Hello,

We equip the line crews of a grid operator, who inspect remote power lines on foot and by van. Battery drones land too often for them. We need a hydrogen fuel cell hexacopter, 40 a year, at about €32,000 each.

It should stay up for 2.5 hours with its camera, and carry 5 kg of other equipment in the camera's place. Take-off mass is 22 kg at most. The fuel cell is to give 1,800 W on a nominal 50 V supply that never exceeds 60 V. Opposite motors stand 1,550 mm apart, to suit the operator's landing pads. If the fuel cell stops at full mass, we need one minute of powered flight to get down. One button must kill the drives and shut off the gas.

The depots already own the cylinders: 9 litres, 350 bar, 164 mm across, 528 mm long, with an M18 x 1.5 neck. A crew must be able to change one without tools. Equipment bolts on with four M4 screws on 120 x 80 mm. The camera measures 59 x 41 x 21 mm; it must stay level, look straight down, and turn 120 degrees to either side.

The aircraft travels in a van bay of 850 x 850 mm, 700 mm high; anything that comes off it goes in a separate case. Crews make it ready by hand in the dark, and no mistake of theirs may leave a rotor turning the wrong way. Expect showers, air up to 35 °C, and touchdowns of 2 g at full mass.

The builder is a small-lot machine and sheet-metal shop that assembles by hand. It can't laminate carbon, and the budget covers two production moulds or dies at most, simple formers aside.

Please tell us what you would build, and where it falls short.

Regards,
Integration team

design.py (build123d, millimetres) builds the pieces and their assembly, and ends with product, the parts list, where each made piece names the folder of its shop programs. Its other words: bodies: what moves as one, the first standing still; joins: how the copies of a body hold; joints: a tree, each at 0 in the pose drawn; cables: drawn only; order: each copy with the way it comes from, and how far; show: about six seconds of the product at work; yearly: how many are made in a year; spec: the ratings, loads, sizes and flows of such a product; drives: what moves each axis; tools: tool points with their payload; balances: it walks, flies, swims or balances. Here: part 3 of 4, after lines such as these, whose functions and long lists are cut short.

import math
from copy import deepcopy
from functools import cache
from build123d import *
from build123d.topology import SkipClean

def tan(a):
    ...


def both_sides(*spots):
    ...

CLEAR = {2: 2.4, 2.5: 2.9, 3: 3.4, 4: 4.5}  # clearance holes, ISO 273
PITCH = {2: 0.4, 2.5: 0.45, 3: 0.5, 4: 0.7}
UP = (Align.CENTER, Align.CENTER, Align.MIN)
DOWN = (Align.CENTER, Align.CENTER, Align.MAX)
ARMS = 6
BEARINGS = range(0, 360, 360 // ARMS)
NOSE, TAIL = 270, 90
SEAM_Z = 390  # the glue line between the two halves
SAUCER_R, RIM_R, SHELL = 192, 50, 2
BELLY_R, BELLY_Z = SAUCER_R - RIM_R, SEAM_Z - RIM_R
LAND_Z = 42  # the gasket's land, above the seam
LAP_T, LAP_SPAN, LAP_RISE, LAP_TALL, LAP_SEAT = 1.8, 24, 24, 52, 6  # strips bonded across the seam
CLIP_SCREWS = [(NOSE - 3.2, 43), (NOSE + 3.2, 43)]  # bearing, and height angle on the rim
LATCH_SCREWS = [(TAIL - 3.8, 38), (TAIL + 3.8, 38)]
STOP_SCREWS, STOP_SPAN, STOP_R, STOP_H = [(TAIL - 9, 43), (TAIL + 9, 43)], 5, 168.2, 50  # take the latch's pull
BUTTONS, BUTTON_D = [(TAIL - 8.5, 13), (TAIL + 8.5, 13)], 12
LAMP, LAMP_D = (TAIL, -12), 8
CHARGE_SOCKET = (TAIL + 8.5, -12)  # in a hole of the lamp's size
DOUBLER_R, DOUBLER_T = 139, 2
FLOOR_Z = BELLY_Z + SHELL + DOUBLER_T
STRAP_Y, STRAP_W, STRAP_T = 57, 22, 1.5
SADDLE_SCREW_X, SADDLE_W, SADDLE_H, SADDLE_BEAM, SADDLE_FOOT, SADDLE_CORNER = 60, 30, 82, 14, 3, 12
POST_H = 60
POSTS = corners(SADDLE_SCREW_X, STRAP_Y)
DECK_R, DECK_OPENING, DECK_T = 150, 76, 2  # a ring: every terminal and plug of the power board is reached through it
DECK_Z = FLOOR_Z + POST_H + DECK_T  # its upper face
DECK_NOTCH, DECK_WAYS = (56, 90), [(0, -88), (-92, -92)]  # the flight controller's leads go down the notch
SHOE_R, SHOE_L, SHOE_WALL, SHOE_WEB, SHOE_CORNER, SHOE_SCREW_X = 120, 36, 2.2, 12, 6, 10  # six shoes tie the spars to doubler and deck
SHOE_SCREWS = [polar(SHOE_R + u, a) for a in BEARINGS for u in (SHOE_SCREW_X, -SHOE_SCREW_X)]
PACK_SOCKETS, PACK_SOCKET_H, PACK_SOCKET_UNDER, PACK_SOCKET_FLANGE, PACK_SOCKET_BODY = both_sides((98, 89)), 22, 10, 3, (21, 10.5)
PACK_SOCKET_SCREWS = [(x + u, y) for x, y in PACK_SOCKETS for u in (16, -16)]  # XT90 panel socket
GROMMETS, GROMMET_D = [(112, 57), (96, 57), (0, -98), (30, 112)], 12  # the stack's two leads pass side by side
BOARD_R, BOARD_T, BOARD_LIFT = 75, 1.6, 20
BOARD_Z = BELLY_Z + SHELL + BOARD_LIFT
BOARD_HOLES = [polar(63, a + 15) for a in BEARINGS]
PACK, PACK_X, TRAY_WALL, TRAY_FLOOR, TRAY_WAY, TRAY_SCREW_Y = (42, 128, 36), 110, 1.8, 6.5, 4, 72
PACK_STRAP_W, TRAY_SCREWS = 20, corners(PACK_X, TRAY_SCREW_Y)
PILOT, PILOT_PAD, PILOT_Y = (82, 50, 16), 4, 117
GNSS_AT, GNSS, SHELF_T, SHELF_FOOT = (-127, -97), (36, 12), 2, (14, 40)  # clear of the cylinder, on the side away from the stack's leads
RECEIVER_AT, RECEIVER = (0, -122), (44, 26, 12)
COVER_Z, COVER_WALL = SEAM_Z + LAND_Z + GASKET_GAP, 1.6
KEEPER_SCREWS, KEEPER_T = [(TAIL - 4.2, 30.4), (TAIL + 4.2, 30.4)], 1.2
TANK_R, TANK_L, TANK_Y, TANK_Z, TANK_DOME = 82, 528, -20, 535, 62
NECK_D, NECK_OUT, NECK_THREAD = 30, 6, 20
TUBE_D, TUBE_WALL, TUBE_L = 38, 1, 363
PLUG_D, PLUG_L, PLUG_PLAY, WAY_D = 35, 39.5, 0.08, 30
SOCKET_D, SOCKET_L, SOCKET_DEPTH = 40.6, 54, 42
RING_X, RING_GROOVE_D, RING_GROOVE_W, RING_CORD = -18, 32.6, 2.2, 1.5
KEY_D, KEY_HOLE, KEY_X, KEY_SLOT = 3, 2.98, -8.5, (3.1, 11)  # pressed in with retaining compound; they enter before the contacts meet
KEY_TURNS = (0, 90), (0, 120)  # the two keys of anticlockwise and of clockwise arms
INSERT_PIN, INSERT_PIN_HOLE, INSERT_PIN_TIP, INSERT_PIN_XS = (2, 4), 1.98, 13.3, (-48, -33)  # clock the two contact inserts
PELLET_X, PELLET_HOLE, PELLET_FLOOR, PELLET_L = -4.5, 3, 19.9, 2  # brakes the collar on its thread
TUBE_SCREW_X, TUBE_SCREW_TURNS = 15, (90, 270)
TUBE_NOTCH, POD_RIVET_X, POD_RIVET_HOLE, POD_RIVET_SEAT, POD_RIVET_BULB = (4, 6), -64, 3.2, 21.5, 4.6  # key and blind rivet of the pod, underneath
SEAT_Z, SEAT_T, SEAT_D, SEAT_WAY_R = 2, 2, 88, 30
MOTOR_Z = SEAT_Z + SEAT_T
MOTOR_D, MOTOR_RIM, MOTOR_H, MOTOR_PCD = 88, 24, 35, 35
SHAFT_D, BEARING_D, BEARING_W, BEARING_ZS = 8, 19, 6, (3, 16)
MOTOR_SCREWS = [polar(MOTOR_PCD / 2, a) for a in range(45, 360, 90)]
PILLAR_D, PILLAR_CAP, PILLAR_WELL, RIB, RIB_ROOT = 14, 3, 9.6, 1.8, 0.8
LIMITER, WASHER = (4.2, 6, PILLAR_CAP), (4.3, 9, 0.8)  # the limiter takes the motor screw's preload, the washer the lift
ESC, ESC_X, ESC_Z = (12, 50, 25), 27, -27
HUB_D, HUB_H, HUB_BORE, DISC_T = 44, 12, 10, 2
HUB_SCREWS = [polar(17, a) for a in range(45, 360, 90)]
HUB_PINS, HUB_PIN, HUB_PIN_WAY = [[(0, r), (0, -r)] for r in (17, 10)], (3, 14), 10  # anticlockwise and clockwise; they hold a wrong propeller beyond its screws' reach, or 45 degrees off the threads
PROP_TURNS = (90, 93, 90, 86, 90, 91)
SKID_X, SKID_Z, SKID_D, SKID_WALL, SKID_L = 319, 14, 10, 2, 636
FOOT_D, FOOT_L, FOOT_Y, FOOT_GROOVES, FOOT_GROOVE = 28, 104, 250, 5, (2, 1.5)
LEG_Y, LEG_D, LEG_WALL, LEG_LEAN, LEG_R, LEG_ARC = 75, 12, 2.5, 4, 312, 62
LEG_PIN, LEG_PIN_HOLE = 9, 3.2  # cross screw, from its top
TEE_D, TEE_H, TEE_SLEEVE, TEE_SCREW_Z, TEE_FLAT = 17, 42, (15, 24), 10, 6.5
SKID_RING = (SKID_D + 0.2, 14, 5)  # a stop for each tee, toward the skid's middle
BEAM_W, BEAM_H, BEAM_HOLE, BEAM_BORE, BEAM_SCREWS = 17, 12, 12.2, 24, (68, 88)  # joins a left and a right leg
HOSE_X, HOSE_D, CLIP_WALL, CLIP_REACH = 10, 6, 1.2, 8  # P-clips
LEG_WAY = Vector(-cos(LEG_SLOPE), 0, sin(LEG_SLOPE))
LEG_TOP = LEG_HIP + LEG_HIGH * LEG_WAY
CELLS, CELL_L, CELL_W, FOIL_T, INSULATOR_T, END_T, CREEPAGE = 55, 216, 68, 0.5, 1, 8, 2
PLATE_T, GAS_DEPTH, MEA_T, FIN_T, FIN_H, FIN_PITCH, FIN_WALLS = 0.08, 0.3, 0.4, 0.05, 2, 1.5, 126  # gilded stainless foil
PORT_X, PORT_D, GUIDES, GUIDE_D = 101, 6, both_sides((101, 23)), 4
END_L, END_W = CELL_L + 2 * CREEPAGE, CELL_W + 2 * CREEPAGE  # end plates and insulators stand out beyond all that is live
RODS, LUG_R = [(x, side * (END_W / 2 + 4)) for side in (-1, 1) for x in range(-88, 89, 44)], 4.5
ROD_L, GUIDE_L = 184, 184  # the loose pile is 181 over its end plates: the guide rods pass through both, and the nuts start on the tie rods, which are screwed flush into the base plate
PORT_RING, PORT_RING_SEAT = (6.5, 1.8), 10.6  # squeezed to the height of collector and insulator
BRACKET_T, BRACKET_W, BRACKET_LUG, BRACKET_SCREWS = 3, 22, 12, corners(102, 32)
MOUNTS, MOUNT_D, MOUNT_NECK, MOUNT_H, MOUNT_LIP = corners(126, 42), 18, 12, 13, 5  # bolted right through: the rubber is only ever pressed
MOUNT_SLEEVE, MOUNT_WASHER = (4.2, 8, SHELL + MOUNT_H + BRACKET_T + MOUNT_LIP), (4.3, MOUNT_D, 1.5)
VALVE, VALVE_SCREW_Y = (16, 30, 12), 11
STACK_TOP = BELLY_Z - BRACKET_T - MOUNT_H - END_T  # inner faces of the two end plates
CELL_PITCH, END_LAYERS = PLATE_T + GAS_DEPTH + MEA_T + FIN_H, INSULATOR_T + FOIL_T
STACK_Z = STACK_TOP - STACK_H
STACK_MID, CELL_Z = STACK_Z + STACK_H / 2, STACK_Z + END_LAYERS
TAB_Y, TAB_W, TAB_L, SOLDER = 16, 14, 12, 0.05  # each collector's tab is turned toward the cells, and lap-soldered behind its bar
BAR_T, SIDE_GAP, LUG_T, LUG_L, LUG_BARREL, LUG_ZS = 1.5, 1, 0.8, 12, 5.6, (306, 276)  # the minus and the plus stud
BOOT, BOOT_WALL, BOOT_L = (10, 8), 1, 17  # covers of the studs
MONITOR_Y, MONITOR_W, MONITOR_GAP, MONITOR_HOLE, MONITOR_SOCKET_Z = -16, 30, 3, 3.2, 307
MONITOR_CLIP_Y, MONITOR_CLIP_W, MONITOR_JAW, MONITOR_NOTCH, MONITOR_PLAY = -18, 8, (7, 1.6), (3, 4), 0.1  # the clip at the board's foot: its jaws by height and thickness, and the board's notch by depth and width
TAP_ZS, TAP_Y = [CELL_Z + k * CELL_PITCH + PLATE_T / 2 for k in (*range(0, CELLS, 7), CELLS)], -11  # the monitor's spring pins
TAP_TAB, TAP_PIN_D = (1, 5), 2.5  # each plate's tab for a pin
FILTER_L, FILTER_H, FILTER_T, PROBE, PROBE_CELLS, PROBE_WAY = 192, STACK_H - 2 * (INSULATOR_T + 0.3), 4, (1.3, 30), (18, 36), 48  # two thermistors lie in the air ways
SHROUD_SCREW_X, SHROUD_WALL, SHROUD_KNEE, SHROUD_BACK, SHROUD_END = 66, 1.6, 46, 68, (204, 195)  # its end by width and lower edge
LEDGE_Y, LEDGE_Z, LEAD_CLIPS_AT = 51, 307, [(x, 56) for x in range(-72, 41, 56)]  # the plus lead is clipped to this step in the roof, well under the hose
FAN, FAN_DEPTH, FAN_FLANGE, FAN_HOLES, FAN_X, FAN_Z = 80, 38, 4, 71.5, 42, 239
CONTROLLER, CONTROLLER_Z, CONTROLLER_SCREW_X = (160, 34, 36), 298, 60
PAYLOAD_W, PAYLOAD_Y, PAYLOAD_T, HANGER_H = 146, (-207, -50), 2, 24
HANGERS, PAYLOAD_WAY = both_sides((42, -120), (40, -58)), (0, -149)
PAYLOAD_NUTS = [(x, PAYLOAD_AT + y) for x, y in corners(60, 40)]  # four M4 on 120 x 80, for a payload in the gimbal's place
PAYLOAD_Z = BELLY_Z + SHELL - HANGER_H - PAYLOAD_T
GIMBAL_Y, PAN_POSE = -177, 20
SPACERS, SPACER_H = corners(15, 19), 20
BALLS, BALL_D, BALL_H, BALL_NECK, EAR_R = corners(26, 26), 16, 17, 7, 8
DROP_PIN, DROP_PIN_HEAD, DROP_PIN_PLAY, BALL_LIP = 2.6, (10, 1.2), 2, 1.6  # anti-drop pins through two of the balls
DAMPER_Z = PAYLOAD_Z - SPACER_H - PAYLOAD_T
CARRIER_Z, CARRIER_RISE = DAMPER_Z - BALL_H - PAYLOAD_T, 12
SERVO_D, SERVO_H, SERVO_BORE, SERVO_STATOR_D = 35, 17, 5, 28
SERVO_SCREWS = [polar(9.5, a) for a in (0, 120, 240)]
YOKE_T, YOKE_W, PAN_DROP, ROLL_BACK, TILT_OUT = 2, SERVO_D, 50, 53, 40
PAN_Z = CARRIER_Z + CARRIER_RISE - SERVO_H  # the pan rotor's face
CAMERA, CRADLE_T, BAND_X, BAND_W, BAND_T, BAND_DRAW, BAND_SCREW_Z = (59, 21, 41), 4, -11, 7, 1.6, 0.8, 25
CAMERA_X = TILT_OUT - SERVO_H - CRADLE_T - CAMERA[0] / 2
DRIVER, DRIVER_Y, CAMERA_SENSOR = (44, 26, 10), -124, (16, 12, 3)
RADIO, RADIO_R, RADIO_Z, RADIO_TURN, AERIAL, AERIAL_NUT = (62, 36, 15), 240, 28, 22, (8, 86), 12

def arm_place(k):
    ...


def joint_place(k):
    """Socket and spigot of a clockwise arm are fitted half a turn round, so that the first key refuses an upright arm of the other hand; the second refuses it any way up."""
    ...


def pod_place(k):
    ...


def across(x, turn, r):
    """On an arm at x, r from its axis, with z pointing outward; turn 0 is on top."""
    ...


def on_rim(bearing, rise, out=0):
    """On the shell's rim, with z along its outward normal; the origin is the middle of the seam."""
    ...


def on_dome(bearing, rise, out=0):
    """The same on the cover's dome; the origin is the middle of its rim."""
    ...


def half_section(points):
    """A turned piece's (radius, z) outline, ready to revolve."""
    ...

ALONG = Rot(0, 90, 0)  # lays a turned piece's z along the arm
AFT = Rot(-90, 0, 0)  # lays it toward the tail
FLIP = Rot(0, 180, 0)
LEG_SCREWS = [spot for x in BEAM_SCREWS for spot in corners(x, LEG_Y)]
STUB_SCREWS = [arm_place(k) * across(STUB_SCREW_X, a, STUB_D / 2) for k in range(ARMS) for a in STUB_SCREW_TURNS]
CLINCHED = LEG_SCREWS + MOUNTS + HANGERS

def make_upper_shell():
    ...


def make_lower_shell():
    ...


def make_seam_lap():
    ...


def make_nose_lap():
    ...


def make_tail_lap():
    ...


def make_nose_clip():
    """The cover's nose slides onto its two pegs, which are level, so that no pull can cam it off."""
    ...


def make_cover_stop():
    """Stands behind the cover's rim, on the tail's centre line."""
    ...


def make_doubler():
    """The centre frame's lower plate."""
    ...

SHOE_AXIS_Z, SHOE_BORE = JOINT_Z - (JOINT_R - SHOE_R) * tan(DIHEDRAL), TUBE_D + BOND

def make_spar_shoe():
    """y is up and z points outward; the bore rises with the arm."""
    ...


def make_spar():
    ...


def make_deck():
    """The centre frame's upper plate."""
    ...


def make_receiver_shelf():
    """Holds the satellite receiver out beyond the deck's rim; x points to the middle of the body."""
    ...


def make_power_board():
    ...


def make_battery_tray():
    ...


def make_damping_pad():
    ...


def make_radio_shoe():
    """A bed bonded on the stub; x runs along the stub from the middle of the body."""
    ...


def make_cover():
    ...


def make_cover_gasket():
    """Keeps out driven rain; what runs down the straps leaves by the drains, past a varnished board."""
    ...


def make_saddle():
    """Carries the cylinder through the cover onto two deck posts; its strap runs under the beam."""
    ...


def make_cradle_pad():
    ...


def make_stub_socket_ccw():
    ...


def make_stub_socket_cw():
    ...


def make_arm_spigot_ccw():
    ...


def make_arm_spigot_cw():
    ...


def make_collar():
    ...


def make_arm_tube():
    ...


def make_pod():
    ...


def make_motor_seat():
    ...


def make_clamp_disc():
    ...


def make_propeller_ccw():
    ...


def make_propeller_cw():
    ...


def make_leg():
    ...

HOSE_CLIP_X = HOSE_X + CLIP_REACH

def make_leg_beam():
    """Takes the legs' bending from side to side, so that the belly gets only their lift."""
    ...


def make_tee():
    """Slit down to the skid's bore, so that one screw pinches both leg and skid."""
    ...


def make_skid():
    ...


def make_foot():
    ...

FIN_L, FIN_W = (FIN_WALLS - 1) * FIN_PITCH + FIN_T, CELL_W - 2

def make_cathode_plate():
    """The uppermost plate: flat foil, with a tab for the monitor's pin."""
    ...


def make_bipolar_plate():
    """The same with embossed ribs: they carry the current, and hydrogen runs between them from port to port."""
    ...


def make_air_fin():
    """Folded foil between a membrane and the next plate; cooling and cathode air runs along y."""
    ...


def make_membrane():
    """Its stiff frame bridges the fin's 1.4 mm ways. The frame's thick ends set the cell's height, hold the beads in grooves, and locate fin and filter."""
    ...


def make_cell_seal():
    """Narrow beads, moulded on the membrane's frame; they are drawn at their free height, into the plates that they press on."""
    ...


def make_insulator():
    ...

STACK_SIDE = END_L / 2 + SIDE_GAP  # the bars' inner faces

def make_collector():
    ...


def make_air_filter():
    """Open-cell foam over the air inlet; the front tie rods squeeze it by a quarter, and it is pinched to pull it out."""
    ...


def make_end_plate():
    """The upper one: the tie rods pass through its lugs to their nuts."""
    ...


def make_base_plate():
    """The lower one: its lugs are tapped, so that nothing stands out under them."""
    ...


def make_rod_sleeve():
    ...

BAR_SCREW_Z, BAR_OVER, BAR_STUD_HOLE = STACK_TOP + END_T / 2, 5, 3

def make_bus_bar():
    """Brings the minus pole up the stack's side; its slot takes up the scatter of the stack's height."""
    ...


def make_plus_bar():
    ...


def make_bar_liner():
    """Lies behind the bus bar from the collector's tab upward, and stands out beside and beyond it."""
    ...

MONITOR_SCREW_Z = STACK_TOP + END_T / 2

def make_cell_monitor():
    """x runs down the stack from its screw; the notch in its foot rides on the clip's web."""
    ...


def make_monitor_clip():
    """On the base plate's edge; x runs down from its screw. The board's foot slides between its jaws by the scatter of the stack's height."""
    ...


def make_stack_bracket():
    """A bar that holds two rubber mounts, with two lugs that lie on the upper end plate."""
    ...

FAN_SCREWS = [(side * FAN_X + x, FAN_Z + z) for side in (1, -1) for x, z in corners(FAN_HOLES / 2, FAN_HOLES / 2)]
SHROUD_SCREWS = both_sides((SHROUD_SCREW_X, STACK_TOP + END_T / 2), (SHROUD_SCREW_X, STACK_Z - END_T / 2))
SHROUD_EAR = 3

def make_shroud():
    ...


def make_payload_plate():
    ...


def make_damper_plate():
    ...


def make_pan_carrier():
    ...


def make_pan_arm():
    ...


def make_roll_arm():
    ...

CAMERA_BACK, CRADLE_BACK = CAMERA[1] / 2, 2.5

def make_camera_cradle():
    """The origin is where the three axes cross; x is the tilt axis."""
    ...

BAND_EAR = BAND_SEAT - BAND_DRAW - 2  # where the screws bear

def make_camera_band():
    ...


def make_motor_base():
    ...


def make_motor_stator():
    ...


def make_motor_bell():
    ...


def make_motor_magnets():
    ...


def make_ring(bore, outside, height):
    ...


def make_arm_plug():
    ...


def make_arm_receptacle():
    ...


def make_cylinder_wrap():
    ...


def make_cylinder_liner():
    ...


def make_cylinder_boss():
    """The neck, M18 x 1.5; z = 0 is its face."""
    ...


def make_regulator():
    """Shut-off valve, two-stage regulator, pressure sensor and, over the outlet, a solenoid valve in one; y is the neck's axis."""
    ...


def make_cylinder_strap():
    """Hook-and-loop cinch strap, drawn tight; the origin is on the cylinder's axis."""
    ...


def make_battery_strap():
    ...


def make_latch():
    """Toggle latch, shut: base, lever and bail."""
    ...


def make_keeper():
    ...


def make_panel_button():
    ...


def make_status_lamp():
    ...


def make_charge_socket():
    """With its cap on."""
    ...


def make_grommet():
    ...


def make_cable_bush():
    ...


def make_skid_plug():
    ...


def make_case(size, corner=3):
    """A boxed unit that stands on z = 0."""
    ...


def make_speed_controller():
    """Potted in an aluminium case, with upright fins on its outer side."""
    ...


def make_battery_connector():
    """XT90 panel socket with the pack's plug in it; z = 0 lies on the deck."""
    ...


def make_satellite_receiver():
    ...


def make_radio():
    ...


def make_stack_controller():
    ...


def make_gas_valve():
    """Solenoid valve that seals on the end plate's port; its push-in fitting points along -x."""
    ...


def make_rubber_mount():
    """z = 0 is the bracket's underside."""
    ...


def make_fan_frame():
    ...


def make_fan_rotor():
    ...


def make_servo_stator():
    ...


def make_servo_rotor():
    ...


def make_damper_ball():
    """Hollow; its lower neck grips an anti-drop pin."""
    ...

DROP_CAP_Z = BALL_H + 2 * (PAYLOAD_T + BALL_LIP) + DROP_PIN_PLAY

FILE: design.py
def make_drop_pin():
    """z = 0 lies under the ball; its cap snaps into the groove at its top."""
    r, (head, t) = DROP_PIN / 2, DROP_PIN_HEAD
    with BuildPart() as part:
        revolve(half_section([(0, -t), (head / 2, -t), (head / 2, 0), (r, 0), (r, DROP_CAP_Z), (r - 0.3, DROP_CAP_Z), (r - 0.3, DROP_CAP_Z + t), (r, DROP_CAP_Z + t),
                              (r - 0.5, DROP_CAP_Z + t + 2), (0, DROP_CAP_Z + t + 2)]), Axis.Z)
    return part.part


def make_camera():
    with BuildPart() as part:
        Box(*CAMERA)
        fillet(part.edges().filter_by(Axis.Y), 3)
        with BuildSketch(Plane.XZ.offset(CAMERA_BACK)):
            with Locations((17, 8)):
                RectangleRounded(16, 18, 1.5)  # display
            with Locations((17, -11)):
                Circle(5)  # button
        extrude(amount=0.6)
        with Locations((17, 0, CAMERA[2] / 2)):
            Cylinder(6, 0.8, align=UP)  # shutter button
    return part.part


def make_camera_lens():
    with BuildPart() as part:
        with BuildSketch(Plane.XZ.offset(CAMERA_BACK)):
            with Locations((-17, 7.5)):
                RectangleRounded(23, 24, 7)
        extrude(amount=6)
        with BuildSketch(Plane.XZ.offset(CAMERA_BACK + 6)):
            with Locations((-17, 7.5)):
                Circle(9)
        extrude(amount=2, taper=30)
    return part.part


# ================================================================ Bought: fasteners

def make_cap_screw(d, length):  # ISO 4762
    head, key = {2: (3.8, 1.5), 2.5: (4.5, 2), 3: (5.5, 2.5), 4: (7, 3)}[d]
    with BuildPart() as part:
        Cylinder(d / 2, length, align=DOWN)
        Cylinder(head / 2, d, align=UP)
        with BuildSketch(Plane.XY.offset(d)):
            RegularPolygon(key / 2, 6, major_radius=False)
        extrude(amount=-0.55 * d, mode=Mode.SUBTRACT)
    return part.part


def make_button_screw(d, length):  # ISO 7380
    head, high, key = {2.5: (4.7, 1.35, 1.5), 3: (5.7, 1.65, 2), 4: (7.6, 2.2, 2.5)}[d]
    with BuildPart() as part:
        revolve(half_section([(0, -length), (d / 2, -length), (d / 2, 0), (head / 2, 0), (head / 2, 0.15 * high), (0.4 * head, 0.62 * high), (0.25 * head, high), (0, high)]), Axis.Z)
        with BuildSketch(Plane.XY.offset(high)):
            RegularPolygon(key / 2, 6, major_radius=False)
        extrude(amount=-0.6 * high, mode=Mode.SUBTRACT)
    return part.part


def make_tapping_screw(d, length):
    with BuildPart() as part:
        revolve(half_section([(0, -length), (0.1 * d, -length), (d / 2, 0.8 * d - length), (d / 2, 0), (0.95 * d, 0), (0.95 * d, 0.48 * d), (0.62 * d, 0.83 * d), (0, 0.83 * d)]), Axis.Z)
        with Locations((0, 0, 0.83 * d)):
            with PolarLocations(0, 2, 0, 180):
                Box(d, 0.22 * d, 0.9 * d, mode=Mode.SUBTRACT)
    return part.part


def make_blind_rivet():
    """As set: it fills its hole, and its bulb bears on the tube's bore."""
    r, bulb = POD_RIVET_HOLE / 2, POD_RIVET_BULB / 2
    grip = POD_RIVET_SEAT - math.sqrt((TUBE_D / 2 - TUBE_WALL) ** 2 - bulb ** 2)
    with BuildPart() as part:
        revolve(half_section([(0.9, 1), (2, 1), (3.1, 0.4), (3.1, 0), (r, 0), (r, -grip), (bulb, -grip), (bulb, -grip - 1.5), (r, -grip - 3), (0.9, -grip - 3)]), Axis.Z)
    return part.part


def make_hexagon(d, flats, height, stud=0):
    """A nut or a threaded spacer; with a stud on top, it is tapped from below only."""
    with BuildPart() as part:
        with BuildSketch():
            RegularPolygon(flats / 2, 6, major_radius=False)
        extrude(amount=height)
        Cylinder(d / 2, height / 2 if stud else height, align=UP, mode=Mode.SUBTRACT)
        if stud:
            with Locations((0, 0, height)):
                Cylinder(d / 2, stud, align=UP)
    return part.part


def make_lock_nut(d):  # ISO 10511
    flats, low, high = {3: (5.5, 2.4, 4), 4: (7, 3.2, 5)}[d]
    with BuildPart() as part:
        add(make_hexagon(d, flats, low))
        revolve(half_section([(d / 2, low), (flats / 2 - 0.2, low), (0.4 * flats, high), (d / 2, high)]), Axis.Z)
    return part.part

def make_clinch_nut():
    with BuildPart() as part:
        revolve(half_section([(2, -0.9), (2.7, -0.9), (2.7, 0), (3.95, 0), (3.95, 2), (2, 2)]), Axis.Z)
    return part.part


def make_rod(d, length):
    with BuildPart() as part:
        Cylinder(d / 2, length, align=UP)
    return part.part


def make_tie_rod():
    with BuildPart() as part:
        Cylinder(1.5, ROD_L, align=DOWN)
    return part.part


def make_o_ring(bore, cord):
    with BuildPart() as part:
        Torus((bore + cord) / 2, cord / 2)
    return part.part


def make_ring_lug():
    with BuildPart() as part:
        with BuildSketch():
            Circle(3.6)
            Rectangle(7, 4, align=(Align.MIN, Align.CENTER))
            Circle(3.2 / 2, mode=Mode.SUBTRACT)
        extrude(amount=LUG_T)
        with Locations(Pos(LUG_L, 0, LUG_BARREL / 2 + 0.1) * ALONG):
            Cylinder(LUG_BARREL / 2, 7, align=DOWN)
            Cylinder(1.7, 6, align=DOWN, mode=Mode.SUBTRACT)
    return part.part


def make_lug_boot():
    """A hood over stud and nut; its neck is stretched over the lug's barrel."""
    (d, high), axis, neck = BOOT, LUG_BARREL / 2 + 0.1, TAB_W / 2 + 0.2
    with BuildPart() as part:
        Cylinder(d / 2, high, align=UP)
        fillet(part.edges().sort_by(Axis.Z)[-1], 1.5)
        with Locations(Pos(0, 0, axis) * ALONG):
            Cylinder(LUG_BARREL / 2 + BOOT_WALL, BOOT_L, align=UP)
        Box(2 * neck, d, high, align=DOWN, mode=Mode.SUBTRACT)
        Cylinder(d / 2 - BOOT_WALL, high - BOOT_WALL, align=UP, mode=Mode.SUBTRACT)
        Box(neck, LUG_BARREL - 0.2, axis, align=(Align.MIN, Align.CENTER, Align.MIN), mode=Mode.SUBTRACT)
        with Locations(Pos(0, 0, axis) * ALONG):
            Cylinder(LUG_BARREL / 2 - 0.1, BOOT_L, align=UP, mode=Mode.SUBTRACT)
    return part.part


def make_p_clip(bore):
    """Its screw stands on the origin; the cable runs along y."""
    with BuildPart() as part:
        with BuildSketch(Plane.XZ):
            with Locations((-4, 0)):
                Rectangle(CLIP_REACH + 4, 2 * CLIP_WALL, align=(Align.MIN, Align.MIN))
            with Locations((CLIP_REACH, bore / 2 + CLIP_WALL + 0.1)):
                Circle(bore / 2 + CLIP_WALL)
                Circle(bore / 2, mode=Mode.SUBTRACT)
        extrude(amount=4, both=True)
        Cylinder(CLEAR[3] / 2, 2 * CLIP_WALL, align=UP, mode=Mode.SUBTRACT)
    return part.part


# ================================================================ Where the pieces stand

OVER = Rot(180, 0, 0)
FORWARD = Rot(90, 0, 0)
SIDES = (1, -1)
BODY, DECK = Pos(0, 0, SEAM_Z), Pos(0, 0, DECK_Z)
TANK = Pos(0, TANK_Y, TANK_Z) * AFT
NECK_Y = TANK_Y + TANK_L / 2 + NECK_OUT
LAPS = [a + 30 for a in BEARINGS if a + 30 not in (NOSE, TAIL)]
RADIO_AT = Rot(0, 0, BEARINGS[1]) * Pos(RADIO_R, 0, SEAM_Z + RADIO_Z) * Rot(0, 0, RADIO_TURN)
TRAYS = [DECK * Pos(side * PACK_X, 0, 0) for side in SIDES]
BEAMS = [Pos(0, y, 0) for y in (-LEG_Y, LEG_Y)]
LEGS = [Rot(0, 0, turn) * Pos(0, y, 0) for turn in (0, 180) for y in (-LEG_Y, LEG_Y)]
TEES = [leg * Pos(SKID_X, 0, SKID_Z) * Rot(0, -LEG_LEAN, 0) for leg in LEGS]
LEG_PINS = [leg * Pos(LEG_TOP - LEG_PIN * LEG_WAY) * (AFT if k % 2 else FORWARD) for k, leg in enumerate(LEGS)]
SKIDS = [Pos(side * SKID_X, 0, SKID_Z) * AFT for side in SIDES]
SKID_ENDS = [skid * turn for skid in SKIDS for turn in (OVER, Location())]
ARM = [arm_place(k) for k in range(ARMS)]
JOINT = [joint_place(k) for k in range(ARMS)]
SHOES = [Rot(0, 0, a) * Location(Plane((SHOE_R, 0, SHOE_AXIS_Z), x_dir=(0, 1, 0), z_dir=(1, 0, 0))) for a in BEARINGS]
SHELF = DECK * Pos(*GNSS_AT) * Rot(0, 0, math.degrees(math.atan2(-GNSS_AT[1], -GNSS_AT[0])))
POD = [pod_place(k) for k in range(ARMS)]
MOTOR = [pod * Pos(0, 0, MOTOR_Z) for pod in POD]
ROTOR = [motor * Rot(0, 0, turn) for motor, turn in zip(MOTOR, PROP_TURNS)]
TUBE_SCREWS = [arm * across(TUBE_SCREW_X, a, TUBE_D / 2) for arm in ARM for a in TUBE_SCREW_TURNS]
ENDS = [Pos(0, 0, STACK_Z) * FLIP, Pos(0, 0, STACK_TOP)]
CELL = [Pos(0, 0, CELL_Z + k * CELL_PITCH) for k in range(CELLS + 1)]
FIN_AT, MONITOR_X = Pos((FIN_T - FIN_L) / 2, -FIN_W / 2, CELL_PITCH - FIN_H), END_L / 2 + MONITOR_GAP
PROBES = [CELL[k] * FIN_AT * Pos((PROBE_WAY + 0.5) * FIN_PITCH, FIN_W - PROBE[1], FIN_H - FIN_T - PROBE[0] / 2) * AFT for k in PROBE_CELLS]
BARS = [Pos(side * STACK_SIDE, TAB_Y, BAR_SCREW_Z) * Rot(0, 0, turn) * ALONG for side, turn in zip(SIDES, (0, 180))]  # minus and plus
LUGS = [bar * Pos(BAR_SCREW_Z - z, 0, BAR_T) * Rot(0, 0, side * 90) for bar, z, side in zip(BARS, LUG_ZS, SIDES)]
MONITOR, MONITOR_CLIP = Pos(MONITOR_X, MONITOR_Y, MONITOR_SCREW_Z) * ALONG, Pos(END_L / 2, MONITOR_CLIP_Y, STACK_Z - END_T / 2) * ALONG
LEAD_D = 4.5  # 10 AWG
LEAD_CLIPS, HOSE_CLIP = [Pos(x, y, LEDGE_Z) * Rot(0, 0, 90) for x, y in LEAD_CLIPS_AT], Pos(HOSE_CLIP_X, LEG_Y, BELLY_Z - BEAM_H) * FLIP
FANS = [Pos(side * FAN_X, SHROUD_BACK, FAN_Z) * AFT for side in SIDES]
SHROUD_INSIDE = SHROUD_BACK - 2 * SHROUD_WALL
GIMBAL = Pos(0, GIMBAL_Y, 0)
DROP_PINS = [GIMBAL * Pos(x, y, CARRIER_Z - BALL_LIP) for x, y in BALLS[::3]]
PAN = GIMBAL * Rot(0, 0, PAN_POSE)
HEAD = PAN * Pos(0, 0, PAN_Z - PAN_DROP)
PAN_ARM = PAN * Pos(0, 0, PAN_Z) * Rot(0, 0, 90)
ROLL_STATOR = PAN_ARM * Location(Plane((ROLL_BACK, 0, -PAN_DROP), x_dir=(0, 0, -1), z_dir=(-1, 0, 0)))
ROLL_ARM = ROLL_STATOR * Pos(0, 0, SERVO_H) * OVER * Rot(0, 0, -90)
TILT_STATOR = ROLL_ARM * Location(Plane((TILT_OUT, 0, SERVO_H - ROLL_BACK), x_dir=(0, 0, -1), z_dir=(-1, 0, 0)))
STATORS = [GIMBAL * Pos(0, 0, PAN_Z + SERVO_H) * OVER, ROLL_STATOR, TILT_STATOR]
ROTORS = [PAN_ARM * Pos(0, 0, SERVO_H) * OVER, ROLL_ARM * Pos(0, 0, SERVO_H) * OVER, HEAD * Pos(TILT_OUT, 0, 0) * Rot(0, -90, 0)]


def at(place, x=0, y=0, z=0):
    return [round(v, 3) for v in (place * Pos(x, y, z)).position]


def way(place, x=0, y=0, z=1):
    return [round(v, 5) for v in (place * Pos(x, y, z)).position - place.position]


if __name__ == "__main__":
    ccw_socket, cw_socket, ccw_spigot, cw_spigot, hub_pin = make_stub_socket_ccw(), make_stub_socket_cw(), make_arm_spigot_ccw(), make_arm_spigot_cw(), make_rod(*HUB_PIN)
    collar, tube, pod, seat, disc = make_collar(), make_arm_tube(), make_pod(), make_motor_seat(), make_clamp_disc()
    ccw, cw, plug, receptacle, o_ring, key, esc = make_propeller_ccw(), make_propeller_cw(), make_arm_plug(), make_arm_receptacle(), make_o_ring(32.5, RING_CORD), make_rod(KEY_D, 5), make_speed_controller()
    base, stator, bell, magnets = make_motor_base(), make_motor_stator(), make_motor_bell(), make_motor_magnets()
    bearing, circlip = make_ring(SHAFT_D, BEARING_D, BEARING_W), make_ring(7, 12, 0.9)
    limiter, pellet, port_ring, pin, lug = make_ring(*LIMITER), make_rod(PELLET_HOLE + 0.3, PELLET_L), make_o_ring(*PORT_RING), make_rod(TAP_PIN_D, MONITOR_X - CELL_L / 2 - TAP_TAB[0]), make_ring_lug()
    seam_lap, saddle, pad, strap, tray = make_seam_lap(), make_saddle(), make_cradle_pad(), make_cylinder_strap(), make_battery_tray()
    pack, pack_strap, grommet, button, connector = make_case(PACK, 2), make_battery_strap(), make_grommet(), make_panel_button(), make_battery_connector()
    leg, beam, tee, skid, foot, skid_plug, skid_ring = make_leg(), make_leg_beam(), make_tee(), make_skid(), make_foot(), make_skid_plug(), make_ring(*SKID_RING)
    plate, membrane, insulator, collector = make_bipolar_plate(), make_membrane(), make_insulator(), make_collector()
    tie_rod, sleeve, guide, bracket, mount = make_tie_rod(), make_rod_sleeve(), make_rod(GUIDE_D, GUIDE_L), make_stack_bracket(), make_rubber_mount()
    valve, fan_frame, fan_rotor, ball, servo_stator, servo_rotor = make_gas_valve(), make_fan_frame(), make_fan_rotor(), make_damper_ball(), make_servo_stator(), make_servo_rotor()
    post, hanger, spacer = make_hexagon(4, 7, POST_H), make_hexagon(4, 7, HANGER_H, 8), make_hexagon(3, 5.5, SPACER_H)
    fan_nut, lock_nut, button_nut, clinch, standoff = make_lock_nut(4), make_lock_nut(3), make_hexagon(BUTTON_D, 14, 2.5), make_clinch_nut(), make_ring(3, 4.2, BOARD_LIFT)
    cap, dome_head, washer, insert_pin, panel_nut = cache(make_cap_screw), cache(make_button_screw), make_ring(*WASHER), make_rod(*INSERT_PIN), make_hexagon(LAMP_D, 11, 2.5)
    shoe, spar, stop, fin, seal, probe = make_spar_shoe(), make_spar(), make_cover_stop(), make_air_fin(), make_cell_seal(), make_rod(*PROBE)
    mount_sleeve, mount_washer, drop_pin, drop_cap = make_ring(*MOUNT_SLEEVE), make_ring(*MOUNT_WASHER), make_drop_pin(), make_ring(DROP_PIN - 0.6, *DROP_PIN_HEAD)
    tapper, small_tapper, bush, rivet = make_tapping_screw(2.9, 13), make_tapping_screw(2.2, 9.5), make_cable_bush(), make_blind_rivet()
    stud, boot, lead_clip = make_rod(3, 8), make_lug_boot(), make_p_clip(LEAD_D)
    assembly = Compound(children=[
        BODY * make_lower_shell(),  # Lower shell-1
        BODY * make_upper_shell(),  # Upper shell-1
        *[BODY * Rot(0, 0, a) * seam_lap for a in LAPS],  # Seam lap
        BODY * make_nose_lap(),  # Nose lap-1
        BODY * make_tail_lap(),  # Tail lap-1
        Pos(0, 0, BELLY_Z + SHELL) * make_doubler(),  # Doubler-1
        *[Pos(x, y, z) * clinch for spots, z in ((CLINCHED, FLOOR_Z), (PAYLOAD_NUTS, PAYLOAD_Z + PAYLOAD_T)) for x, y in spots],  # Clinch nut
        *[Pos(x, y, BELLY_Z + SHELL) * standoff for x, y in BOARD_HOLES],  # Board standoff
        *[place * shoe for place in SHOES],  # Spar shoe
        *[arm * Pos(-SOCKET_L, 0, 0) * ALONG * spar for arm in ARM],  # Spar
        *[Pos(x, y, FLOOR_Z - DOUBLER_T) * OVER * dome_head(4, 14) for x, y in SHOE_SCREWS],  # Lower shoe screw
        *[DECK * Pos(x, y, 0) * dome_head(4, 8) for x, y in SHOE_SCREWS],  # Upper shoe screw
        *[Pos(x, y, 0) * face * grommet for spots, face in ((GROMMETS, Pos(0, 0, BELLY_Z)), ([PAYLOAD_WAY], Pos(0, 0, PAYLOAD_Z)), (DECK_WAYS, DECK * OVER)) for x, y in spots],  # Grommet
        *[Pos(x, y, FLOOR_Z) * post for x, y in POSTS],  # Deck post
        *[Pos(x, y, FLOOR_Z - DOUBLER_T) * OVER * dome_head(4, 14) for x, y in POSTS],  # Post screw
        Pos(0, 0, BOARD_Z) * make_power_board(),  # Power board-1
        *[Pos(x, y, BOARD_Z + BOARD_T) * dome_head(3, 8) for x, y in BOARD_HOLES],  # Board screw
        DECK * Pos(0, 0, -DECK_T) * make_deck(),  # Deck-1
        *[DECK * Pos(0, side * STRAP_Y, 0) * saddle for side in SIDES],  # Saddle
        *[DECK * Pos(x, y, SADDLE_FOOT) * dome_head(4, 14) for x, y in POSTS],  # Deck screw
        *[place * tray for place in TRAYS],  # Battery tray
        *[DECK * Pos(x, y, 3) * dome_head(4, 8) for x, y in TRAY_SCREWS],  # Tray screw
        *[DECK * Pos(x, y, -DECK_T) * OVER * clinch for x, y in TRAY_SCREWS],  # Tray nut
        *[DECK * Pos(x, y, 0) * connector for x, y in PACK_SOCKETS],  # Battery connector
        *[DECK * Pos(x, y, PACK_SOCKET_FLANGE) * dome_head(3, 10) for x, y in PACK_SOCKET_SCREWS],  # Connector screw
        *[DECK * Pos(x, y, -DECK_T) * OVER * lock_nut for x, y in PACK_SOCKET_SCREWS],  # Connector nut
        *[place * Pos(0, 0, TRAY_FLOOR) * pack for place in TRAYS],  # Battery
        *[place * pack_strap for place in TRAYS],  # Battery strap
        DECK * Pos(0, PILOT_Y, 0) * make_damping_pad(),  # Damping pad-1
        DECK * Pos(0, PILOT_Y, PILOT_PAD) * make_case(PILOT),  # Flight controller-1
        SHELF * make_receiver_shelf(),  # Receiver shelf-1
        SHELF * Pos(0, 0, SHELF_T) * make_satellite_receiver(),  # Satellite receiver-1
        DECK * Pos(*RECEIVER_AT) * make_case(RECEIVER),  # Control receiver-1
        BODY * on_rim(*BUTTONS[0]) * button,  # Power button-1
        BODY * on_rim(*BUTTONS[1]) * button,  # Safety button-1
        *[BODY * on_rim(*spot, -LAP_SEAT) * OVER * button_nut for spot in BUTTONS],  # Button nut
        BODY * on_rim(*LAMP) * make_status_lamp(),  # Status lamp-1
        BODY * on_rim(*CHARGE_SOCKET) * make_charge_socket(),  # Charge socket-1
        *[BODY * on_rim(*spot, -LAP_SEAT) * OVER * panel_nut for spot in (LAMP, CHARGE_SOCKET)],  # Lamp nut
        BODY * Rot(0, 0, BEARINGS[1]) * make_radio_shoe(),  # Radio shoe-1
        RADIO_AT * make_radio(),  # Radio-1
        BODY * Pos(0, 0, LAND_Z) * make_cover_gasket(),  # Cover gasket-1
        Pos(0, 0, COVER_Z) * make_cover(),  # Cover-1
        BODY * make_nose_clip(),  # Nose clip-1
        *[BODY * on_rim(*spot, 3) * tapper for spot in CLIP_SCREWS],  # Clip screw
        *[BODY * Rot(0, 0, bearing - TAIL) * stop for bearing, rise in STOP_SCREWS],  # Cover stop
        *[BODY * on_rim(*spot, 3) * tapper for spot in STOP_SCREWS],  # Stop screw
        BODY * make_latch(),  # Latch-1
        *[BODY * on_rim(*spot, 1.2) * tapper for spot in LATCH_SCREWS],  # Latch screw
        BODY * make_keeper(),  # Keeper-1
        *[Pos(0, 0, COVER_Z) * on_dome(*spot, KEEPER_T) * dome_head(3, 8) for spot in KEEPER_SCREWS],  # Keeper screw
        *[Pos(0, 0, COVER_Z) * on_dome(*spot, -COVER_WALL - 0.02) * OVER * lock_nut for spot in KEEPER_SCREWS],  # Keeper nut
        *[Pos(0, side * STRAP_Y, TANK_Z) * pad for side in SIDES],  # Cradle pad
        TANK * make_cylinder_wrap(),  # Cylinder-1
        TANK * make_cylinder_liner(),  # Cylinder liner-1
        Pos(0, NECK_Y, TANK_Z) * AFT * make_cylinder_boss(),  # Cylinder boss-1
        Pos(0, NECK_Y, TANK_Z) * make_regulator(),  # Regulator-1
        *[Pos(0, side * STRAP_Y, TANK_Z) * strap for side in SIDES],  # Cylinder strap
        *[arm * ALONG * ccw_socket for arm in JOINT[0::2]],  # Stub socket CCW
        *[arm * ALONG * cw_socket for arm in JOINT[1::2]],  # Stub socket CW
        *[arm * Pos(-SOCKET_DEPTH, 0, 0) * ALONG * receptacle for arm in JOINT],  # Arm receptacle
        *[arm * across(PELLET_X, 180, PELLET_FLOOR) * pellet for arm in JOINT],  # Locking pellet
        *[place * dome_head(2.5, 6) for place in STUB_SCREWS],  # Stub screw
        *[arm * ALONG * ccw_spigot for arm in JOINT[0::2]],  # Arm spigot CCW
        *[arm * ALONG * cw_spigot for arm in JOINT[1::2]],  # Arm spigot CW
        *[arm * Pos(-PLUG_L, 0, 0) * ALONG * plug for arm in JOINT],  # Arm plug
        *[arm * Pos(RING_X, 0, 0) * ALONG * o_ring for arm in ARM],  # O-ring
        *[arm * across(KEY_X, a, WAY_D / 2) * key for k, arm in enumerate(JOINT) for a in KEY_TURNS[k % 2]],  # Key pin
        *[arm * across(x, 180, INSERT_PIN_TIP) * insert_pin for arm in JOINT for x in INSERT_PIN_XS],  # Insert pin
        *[arm * ALONG * collar for arm in ARM],  # Collar
        *[arm * ALONG * tube for arm in ARM],  # Arm tube
        *[place * dome_head(2.5, 4) for place in TUBE_SCREWS],  # Tube screw
        *[place * pod for place in POD],  # Pod
        *[place * Pos(POD_RIVET_X, 0, -POD_RIVET_SEAT) * OVER * rivet for place in POD],  # Pod rivet
        *[place * Pos(ESC_X, 0, ESC_Z) * esc for place in POD],  # Speed controller
        *[place * Pos(0, 0, SEAT_Z) * seat for place in POD],  # Motor seat
        *[place * Pos(x, y, SEAT_Z - PILLAR_CAP - WASHER[2]) * OVER * cap(4, 12) for place in POD for x, y in MOTOR_SCREWS],  # Motor screw
        *[place * Pos(x, y, SEAT_Z - PILLAR_CAP) * OVER * washer for place in POD for x, y in MOTOR_SCREWS],  # Motor washer
        *[place * Pos(x, y, SEAT_Z - PILLAR_CAP) * limiter for place in POD for x, y in MOTOR_SCREWS],  # Compression limiter
        *[place * base for place in MOTOR],  # Motor base
        *[place * stator for place in MOTOR],  # Motor stator
        *[place * Pos(0, 0, z) * bearing for place in MOTOR for z in BEARING_ZS],  # Motor bearing
        *[place * bell for place in ROTOR],  # Motor bell
        *[place * magnets for place in ROTOR],  # Motor magnets
        *[place * Pos(x, y, MOTOR_H - 5) * hub_pin for k, place in enumerate(ROTOR) for x, y in HUB_PINS[k % 2]],  # Hub pin
        *[place * Pos(0, 0, BEARING_ZS[0] - 0.9) * circlip for place in ROTOR],  # Motor circlip
        *[place * Pos(0, 0, MOTOR_H) * ccw for place in ROTOR[0::2]],  # Propeller CCW
        *[place * Pos(0, 0, MOTOR_H) * cw for place in ROTOR[1::2]],  # Propeller CW
        *[place * Pos(0, 0, MOTOR_H + HUB_H) * disc for place in ROTOR],  # Clamp disc
        *[place * Pos(x, y, MOTOR_H + HUB_H + DISC_T) * dome_head(3, 20) for place in ROTOR for x, y in HUB_SCREWS],  # Propeller screw
        *[place * beam for place in BEAMS],  # Leg beam
        *[Pos(x, y, BELLY_Z - BEAM_H) * OVER * cap(4, 20) for x, y in LEG_SCREWS],  # Beam screw
        *[place * leg for place in LEGS],  # Leg
        *[place * Pos(0, 0, BEAM_W / 2) * dome_head(3, 22) for place in LEG_PINS],  # Leg screw
        *[place * Pos(0, 0, -BEAM_W / 2) * OVER * lock_nut for place in LEG_PINS],  # Leg nut
        *[place * tee for place in TEES],  # Tee
        *[place * Pos(TEE_FLAT, 0, TEE_SCREW_Z) * ALONG * dome_head(3, 18) for place in TEES],  # Tee screw
        *[place * Pos(-TEE_FLAT, 0, TEE_SCREW_Z) * Rot(0, -90, 0) * lock_nut for place in TEES],  # Tee nut
        *[place * skid for place in SKIDS],  # Skid
        *[place * Pos(0, 0, LEG_Y - TEE_SLEEVE[1] / 2 - SKID_RING[2]) * skid_ring for place in SKID_ENDS],  # Skid ring
        *[place * Pos(0, 0, FOOT_Y - FOOT_L / 2) * foot for place in SKID_ENDS],  # Foot
        *[place * Pos(0, 0, SKID_L / 2) * skid_plug for place in SKID_ENDS],  # Skid plug
        ENDS[0] * make_base_plate(),  # Base plate-1
        ENDS[1] * make_end_plate(),  # End plate-1
        *[Pos(0, 0, z) * insulator for z in (STACK_Z, STACK_TOP - INSULATOR_T)],  # Insulator
        *[place * collector for place in (Pos(0, 0, STACK_Z + INSULATOR_T), Pos(0, 0, STACK_TOP - INSULATOR_T) * FLIP)],  # Collector
        *[place * plate for place in CELL[:-1]],  # Bipolar plate
        CELL[-1] * make_cathode_plate(),  # Cathode plate-1
        *[end * Pos(side * PORT_X, 0, -END_LAYERS / 2) * port_ring for end in ENDS for side in SIDES],  # Port ring
        *[place * Pos(0, 0, PLATE_T) * membrane for place in CELL[:-1]],  # Membrane
        *[place * Pos(0, 0, PLATE_T) * seal for place in CELL[:-1]],  # Cell seal
        *[place * FIN_AT * fin for place in CELL[:-1]],  # Air fin
        *[place * probe for place in PROBES],  # Stack thermistor
        Pos(0, -CELL_W / 2, STACK_MID) * FORWARD * make_air_filter(),  # Air filter-1
        *[Pos(x, y, STACK_Z - END_T) * guide for x, y in GUIDES],  # Guide rod
        *[Pos(x, y, STACK_Z - END_T + ROD_L) * tie_rod for x, y in RODS],  # Tie rod
        *[Pos(x, y, STACK_Z) * sleeve for x, y in RODS],  # Rod sleeve
        *[ENDS[1] * Pos(x, y, END_T) * lock_nut for x, y in RODS],  # Rod nut
        BARS[0] * make_bus_bar(),  # Bus bar-1
        BARS[0] * Pos(0, 0, -SIDE_GAP) * make_bar_liner(),  # Bar liner-1
        BARS[1] * make_plus_bar(),  # Plus bar-1
        BARS[1] * Pos(0, 0, -SIDE_GAP) * make_ring(3.2, 7, SIDE_GAP),  # Bar washer-1
        *[place * Pos(0, 0, -BAR_T) * stud for place in LUGS],  # Terminal stud
        *[place * lug for place in LUGS],  # Ring lug
        *[place * Pos(0, 0, LUG_T) * lock_nut for place in LUGS],  # Lug nut
        *[place * boot for place in LUGS],  # Lug boot
        *[place * lead_clip for place in LEAD_CLIPS],  # Lead clip
        HOSE_CLIP * make_p_clip(HOSE_D),  # Hose clip-1
        *[place * Pos(0, 0, 2 * CLIP_WALL) * dome_head(3, 10) for place in (HOSE_CLIP, *LEAD_CLIPS)],  # P-clip screw
        *[place * Pos(0, 0, -SHROUD_WALL) * OVER * lock_nut for place in LEAD_CLIPS],  # P-clip nut
        *[place * Pos(0, 0, BAR_T) * cap(3, 8) for place in BARS],  # Bar screw
        MONITOR * make_cell_monitor(),  # Cell monitor-1
        *[Pos(CELL_L / 2 + TAP_TAB[0], MONITOR_Y + TAP_Y, z) * ALONG * pin for z in TAP_ZS],  # Spring pin
        *[place * dome_head(3, 10) for place in (MONITOR_CLIP * Pos(0, 0, MONITOR_GAP + BOARD_T), MONITOR * Pos(0, 0, BOARD_T))],  # Monitor screw
        MONITOR * Pos(0, 0, -MONITOR_GAP) * make_ring(3.2, 7, MONITOR_GAP),  # Monitor spacer-1

        MONITOR_CLIP * make_monitor_clip(),  # Monitor clip-1
        ENDS[0] * Pos(PORT_X, 0, END_T) * valve,  # Purge valve-1
        ENDS[1] * Pos(PORT_X, 0, END_T) * valve,  # Inlet valve-1
        *[end * Pos(PORT_X, side * VALVE_SCREW_Y, END_T + 4) * cap(2.5, 10) for end in ENDS for side in SIDES],  # Valve screw
        Location() * make_shroud(),  # Shroud-1
        *[Pos(x, END_W / 2 + SHROUD_EAR, z) * AFT * dome_head(3, 8) for x, z in SHROUD_SCREWS],  # Shroud screw
        *[place * fan_frame for place in FANS],  # Fan frame
        *[place * fan_rotor for place in FANS],  # Fan rotor
        Pos(0, SHROUD_BACK, CONTROLLER_Z) * AFT * make_stack_controller(),  # Stack controller-1
        *[Pos(x, SHROUD_INSIDE, z) * FORWARD * dome_head(4, 14) for x, z in FAN_SCREWS],  # Fan screw
        *[Pos(x, SHROUD_BACK + FAN_FLANGE, z) * AFT * fan_nut for x, z in FAN_SCREWS],  # Fan nut
        *[Pos(x, SHROUD_INSIDE, z) * FORWARD * dome_head(4, 8) for x, z in both_sides((CONTROLLER_SCREW_X, CONTROLLER_Z))],  # Controller screw
        *[Rot(0, 0, turn) * Pos(0, 0, STACK_TOP + END_T) * bracket for turn in (0, 180)],  # Stack bracket
        *[Pos(x, y, STACK_TOP + END_T + BRACKET_T) * cap(4, 10) for x, y in BRACKET_SCREWS],  # Bracket screw
        *[Pos(x, y, STACK_TOP + END_T) * mount for x, y in MOUNTS],  # Rubber mount
        *[Pos(x, y, STACK_TOP + END_T - MOUNT_LIP) * mount_sleeve for x, y in MOUNTS],  # Mount sleeve
        *[Pos(x, y, STACK_TOP + END_T - MOUNT_LIP) * OVER * mount_washer for x, y in MOUNTS],  # Mount washer
        *[Pos(x, y, STACK_TOP + END_T - MOUNT_LIP - MOUNT_WASHER[2]) * OVER * cap(4, 30) for x, y in MOUNTS],  # Mount screw
        *[Pos(x, y, PAYLOAD_Z + PAYLOAD_T) * hanger for x, y in HANGERS],  # Hanger
        Pos(0, 0, PAYLOAD_Z) * make_payload_plate(),  # Payload plate-1
        *[Pos(x, y, PAYLOAD_Z) * OVER * dome_head(4, 8) for x, y in HANGERS],  # Hanger screw
        Pos(0, DRIVER_Y, PAYLOAD_Z + PAYLOAD_T) * make_case(DRIVER),  # Gimbal controller-1
        *[GIMBAL * Pos(x, y, PAYLOAD_Z - SPACER_H) * spacer for x, y in SPACERS],  # Spacer
        *[GIMBAL * end * Pos(x, y, 0) * dome_head(3, 8) for end in (Pos(0, 0, DAMPER_Z) * OVER, Pos(0, 0, PAYLOAD_Z + PAYLOAD_T)) for x, y in SPACERS],  # Spacer screw
        GIMBAL * Pos(0, 0, DAMPER_Z) * make_damper_plate(),  # Damper plate-1
        *[GIMBAL * Pos(x, y, DAMPER_Z - BALL_H) * ball for x, y in BALLS],  # Damper ball
        *[place * drop_pin for place in DROP_PINS],  # Drop pin
        *[place * Pos(0, 0, DROP_CAP_Z) * drop_cap for place in DROP_PINS],  # Drop pin cap
        GIMBAL * Pos(0, 0, CARRIER_Z) * make_pan_carrier(),  # Pan carrier-1
        *[place * servo_stator for place in STATORS],  # Gimbal stator
        *[place * servo_rotor for place in ROTORS],  # Gimbal rotor
        *[place * Pos(x, y, -YOKE_T) * OVER * cap(2, 5) for place in STATORS for x, y in SERVO_SCREWS],  # Stator screw
        *[place * Pos(x, y, SERVO_H + YOKE_T) * cap(2, 5) for place in ROTORS for x, y in SERVO_SCREWS],  # Rotor screw
        *[place * Pos(0, 0, SERVO_H) * bush for place in ROTORS[:2]],  # Cable bush
        PAN_ARM * make_pan_arm(),  # Pan arm-1
        ROLL_ARM * make_roll_arm(),  # Roll arm-1
        HEAD * make_camera_cradle(),  # Camera cradle-1
        HEAD * Pos(CAMERA_X, 0, 0) * make_camera(),  # Camera-1
        HEAD * Pos(CAMERA_X, 0, 0) * make_camera_lens(),  # Camera lens-1
        HEAD * make_camera_band(),  # Camera band-1
        HEAD * Pos(0, CAMERA_BACK + CRADLE_BACK, 0) * AFT * make_case(CAMERA_SENSOR, 1.5),  # Camera sensor-1
        *[HEAD * Pos(BAND_X, BAND_EAR, side * BAND_SCREW_Z) * FORWARD * small_tapper for side in SIDES],  # Band screw
    ])


# ================================================================ The product

RED, BLACK, CARBON, GREY = "#e2101c paint", "#1c1d21 plastic", "#24252a plastic", "#4d5969 plastic"
ANODISED, SILVER, BLUE, BLUE_COAT, GILDED = "#202126 anodised", "aluminium", "#1f66c9 plastic", "#1b58c4 paint", "gold"
ALU, SPRINGY, SHEET, LAMINATE, FOIL = "aluminium 6061-T6", "aluminium 7075-T6", "aluminium 5052-H32", "phenolic laminate", "stainless steel 316"
MEA_NAME = "membrane electrode assembly 216 x 70, with diffusion layers, stiff frame and moulded-on sealing beads"
DROP_PIN_NAME = "nylon anti-drop pin with snap cap, for gimbal damper balls"
MOTOR_NAME = "brushless outrunner motor 8108, 115 rpm/V, 8S to 14S, 750 W"
TANK_NAME = "hydrogen cylinder 9 L 35 MPa, carbon on a polyethylene liner"
FAN_NAME = "axial fan with brushless motor, 80 x 38, 24 V 20 W"
SERVO_NAME = "gimbal motor 2804 with encoder, 35 x 17, hollow shaft, 12 V 5 W"
CAMERA_NAME = "action camera 59 x 41 x 21"


def made(name, material, finish, **more):
    return {name: {"folder": name.lower().replace(" ", "_"), "material": material, "finish": finish, **more}}


def bought(name, what, finish, material, grams, *threads, **more):
    return {name: {"bought": what, "finish": finish, "material": material, "grams": grams, **({"threads": list(threads)} if threads else {}), **more}}


def standard(what, *names, finish="stainless steel"):
    return {name: {"bought": what, "finish": finish} for name in names}


def thread(d, start, end, male=False, pitch=None):
    return {"male": male, "d": d, "pitch": pitch or PITCH[d], "from": list(start), "to": list(end)}


def tapped(d, spots, z0, z1):
    return [thread(d, (x, y, z0), (x, y, z1)) for x, y in spots]


def copies(name, count, first=0):
    return [f"{name}-{first + k + 1}" for k in range(count)]


def share(name, k, count):
    """The copies that belong to the k-th of several like groups."""
    return copies(name, count, k * count)


def put(names, direction=(0, 0, 1), travel=60, **more):
    return {"put": [names] if isinstance(names, str) else names, "from": list(direction), "travel": travel, **more}


def group(name, steps, direction=(0, 0, 1), travel=60):
    return [{"group": name, "steps": steps}, put("@" + name, direction, travel)]


def back(direction):
    return [-v for v in direction]


def lead(d, finish, *points, body="frame"):
    """A cable along straight runs, its corners rounded; a point may be (body, point)."""
    points = [(p[0], Vector(*p[1])) if isinstance(p[0], str) else (body, Vector(*p)) for p in points]
    runs = [b[1] - a[1] for a, b in zip(points, points[1:])]
    through = [(*points[0], runs[0])]
    for k, ((owner, corner), before, after) in enumerate(zip(points[1:], runs, runs[1:])):
        room = min(before.length * (0.95 if k == 0 else 0.48), after.length * (0.95 if k == len(runs) - 2 else 0.48))
        cut = min(max(5 * d * tan(before.get_angle(after) / 2), 5 * d), room)
        through += [(owner, corner - before.normalized() * cut, before), (owner, corner + after.normalized() * cut, after)]
    through.append((*points[-1], runs[-1]))
    return {"d": d, "finish": finish, "through": [[owner, [round(v, 2) for v in p], [round(v, 4) for v in run.normalized()]] for owner, p, run in through]}


def propeller_of(k):
    return f"Propeller {'CW' if k % 2 else 'CCW'}-{k // 2 + 1}"


HANDED = ("Stub socket", "Arm spigot")


def of_arm(name, k):
    """Arm k's copy of a piece; some pieces come in two hands."""
    return f"{name} {'CW' if k % 2 else 'CCW'}-{k // 2 + 1}" if name in HANDED else f"{name}-{k + 1}"


def arm_steps(k):
    n, out, up, keyed = k + 1, way(ARM[k], 1, 0, 0), way(ARM[k]), way(JOINT[k])
    motor = [f"{name}-{n}" for name in ("Motor base", "Motor stator", "Motor bell", "Motor magnets", "Motor circlip")] + share("Motor bearing", k, 2)
    return group(f"arm {n}", [
        put(of_arm("Arm spigot", k)), *(put(name, way(JOINT[k] * Rot(a, 0, 0)), 20) for name, a in zip(share("Key pin", k, 2), KEY_TURNS[k % 2])), put(f"Insert pin-{2 * n}", back(keyed), 20), put(f"O-ring-{n}", back(out), 40), put(f"Arm plug-{n}", back(out), 30),
        put(f"Arm tube-{n}", out, 50), put(f"Collar-{n}", out, TUBE_L + 40),
        *(put(name, way(place), 20) for name, place in zip(share("Tube screw", k, 2), TUBE_SCREWS[2 * k:])),
        put(f"Pod-{n}", out, 50), put(f"Pod rivet-{n}", back(up), 20),
        put(f"Speed controller-{n}", up, 70), put(f"Motor seat-{n}", up, 40), *group(f"motor {n}", [put(motor), put(share("Hub pin", k, 2), up, 20)], up, 40),
        *(put(share(name, k, 4), back(up), 60) for name in ("Compression limiter", "Motor washer", "Motor screw"))], out, 70)


def spar_steps(k):
    n, out, keyed = k + 1, way(ARM[k], 1, 0, 0), way(JOINT[k])
    return [put(f"Spar-{n}", out, 50), *group(f"socket {n}", [
        put(of_arm("Stub socket", k)), put(f"Insert pin-{2 * n - 1}", back(keyed), 20), put(f"Arm receptacle-{n}", out), put(f"Locking pellet-{n}", back(keyed), 10)], out, 40)]


def propeller_steps(k):
    up = way(ARM[k])
    return [put(propeller_of(k), up, 30), put(f"Clamp disc-{k + 1}", up, 20), put(share("Propeller screw", k, 4), up, 30)]


def leg_steps(k):
    n, pin = k + 1, way(LEG_PINS[k])
    return [put(f"Leg-{n}", way(LEGS[k], *-LEG_WAY), 40), put(f"Leg screw-{n}", pin, 30), put(f"Leg nut-{n}", back(pin), 10)]


def skid_steps(k):
    ends, tees = (2 * k, 2 * k + 1), TEES[2 * k]
    return [*group(f"skid {k + 1}", [
        put(f"Skid-{k + 1}"), *(put(f"Skid ring-{j + 1}", way(SKID_ENDS[j]), 280) for j in ends), *(put(f"Tee-{j + 1}", way(LEGS[j], 0, 1 if j % 2 else -1, 0), 280) for j in ends),
        *(put(f"Foot-{j + 1}", way(SKID_ENDS[j]), 140) for j in ends), *(put(f"Skid plug-{j + 1}", way(SKID_ENDS[j]), 20) for j in ends)], way(tees, 0, 0, -1), 40),
        put(share("Tee nut", k, 2), way(tees, -1, 0, 0), 10), put(share("Tee screw", k, 2), way(tees, 1, 0, 0), 30)]


def collector_steps(k, bar):
    """A collector with its bar, soldered on the bench."""
    n, out = k + 1, way(BARS[k])
    return [put(f"Collector-{n}"), *group(f"bar {n}", [put(bar), put(f"Terminal stud-{n}", back(out), 15)], out, 20)]


def lug_steps(k):
    n, out = k + 1, way(BARS[k])
    return [put(f"Bar screw-{n}", out, 20), put(f"Ring lug-{n}", out, 15), put(f"Lug nut-{n}", out, 15), put(f"Lug boot-{n}", out, 15)]


def servo_steps(k, carried):
    n, out = k + 1, way(STATORS[k])
    return [put([f"Gimbal stator-{n}", f"Gimbal rotor-{n}"], out, 25), put(share("Stator screw", k, 3), back(out), 12), put(carried, out, 15), put(share("Rotor screw", k, 3), out, 12)]


BELOW, LEFT, RIGHT, AHEAD, BEHIND = (0, 0, -1), (1, 0, 0), (-1, 0, 0), (0, -1, 0), (0, 1, 0)
LAYERS = ["Insulator-1", "@minus collector", share("Port ring", 0, 2),
          *(layer for n in range(1, CELLS + 1) for layer in (f"Bipolar plate-{n}", [f"Membrane-{n}", f"Cell seal-{n}"], f"Air fin-{n}")),
          "Cathode plate-1", "@plus collector", "Insulator-2", share("Port ring", 1, 2), "End plate-1"]
ORDER = [
    put("Lower shell-1"),
    *group("centre frame", [
        put("Doubler-1"), put(copies("Clinch nut", len(CLINCHED)), travel=10), put(copies("Board standoff", 6), BELOW, 25),
        put(copies("Spar shoe", ARMS), travel=20), put(copies("Lower shoe screw", len(SHOE_SCREWS)), BELOW, 15), *(step for k in range(ARMS) for step in spar_steps(k))], travel=70),
    put(copies("Seam lap", 4) + ["Nose lap-1", "Tail lap-1"]), put("Upper shell-1", travel=70),
    *(put(f"Stub screw-{k + 1}", way(place), 15) for k, place in enumerate(STUB_SCREWS)),
    put(copies("Grommet", len(GROMMETS)), BELOW, 15),
    *(step for name, held, spot in (("Power button-1", "Button nut-1", BUTTONS[0]), ("Safety button-1", "Button nut-2", BUTTONS[1]),
                                    ("Status lamp-1", "Lamp nut-1", LAMP), ("Charge socket-1", "Lamp nut-2", CHARGE_SOCKET))
      for step in (put(name, way(on_rim(*spot)), 30), {"put": [held], "path": [way(on_rim(*spot), z=-60), [0, 0, 100]]})),
    put(copies("Deck post", len(POSTS)), travel=110), put(copies("Post screw", len(POSTS)), BELOW, 20),
    put("Power board-1", travel=110), put(copies("Board screw", 6), travel=110),
    *group("deck", [put("Deck-1"), put(copies("Tray nut", 4), BELOW, 10), put(copies("Battery connector", 2), travel=20), put(copies("Connector screw", 4), travel=30), put(copies("Connector nut", 4), BELOW, 15),
                    put(["Damping pad-1", "Control receiver-1"]), put("Flight controller-1")]),
    put(copies("Upper shoe screw", len(SHOE_SCREWS))),
    {"group": "receiver", "steps": [put("Receiver shelf-1"), put("Satellite receiver-1")]}, {"put": ["@receiver"], "path": [[0, 0, 0.5], way(SHELF, 30, 0, 0), [0, 0, 60]]},
    put(["Grommet-6", "Grommet-7"], travel=10), put(copies("Battery tray", 2)), put(copies("Tray screw", 4)), put("Radio shoe-1"), put("Radio-1"),
    put(copies("Leg beam", 2), BELOW, 20), put(copies("Beam screw", 8), BELOW, 20), put("Hose clip-1", BELOW, 10), put("P-clip screw-1", BELOW, 15),
    *(step for k in range(4) for step in leg_steps(k)), *(step for k in range(2) for step in skid_steps(k)),
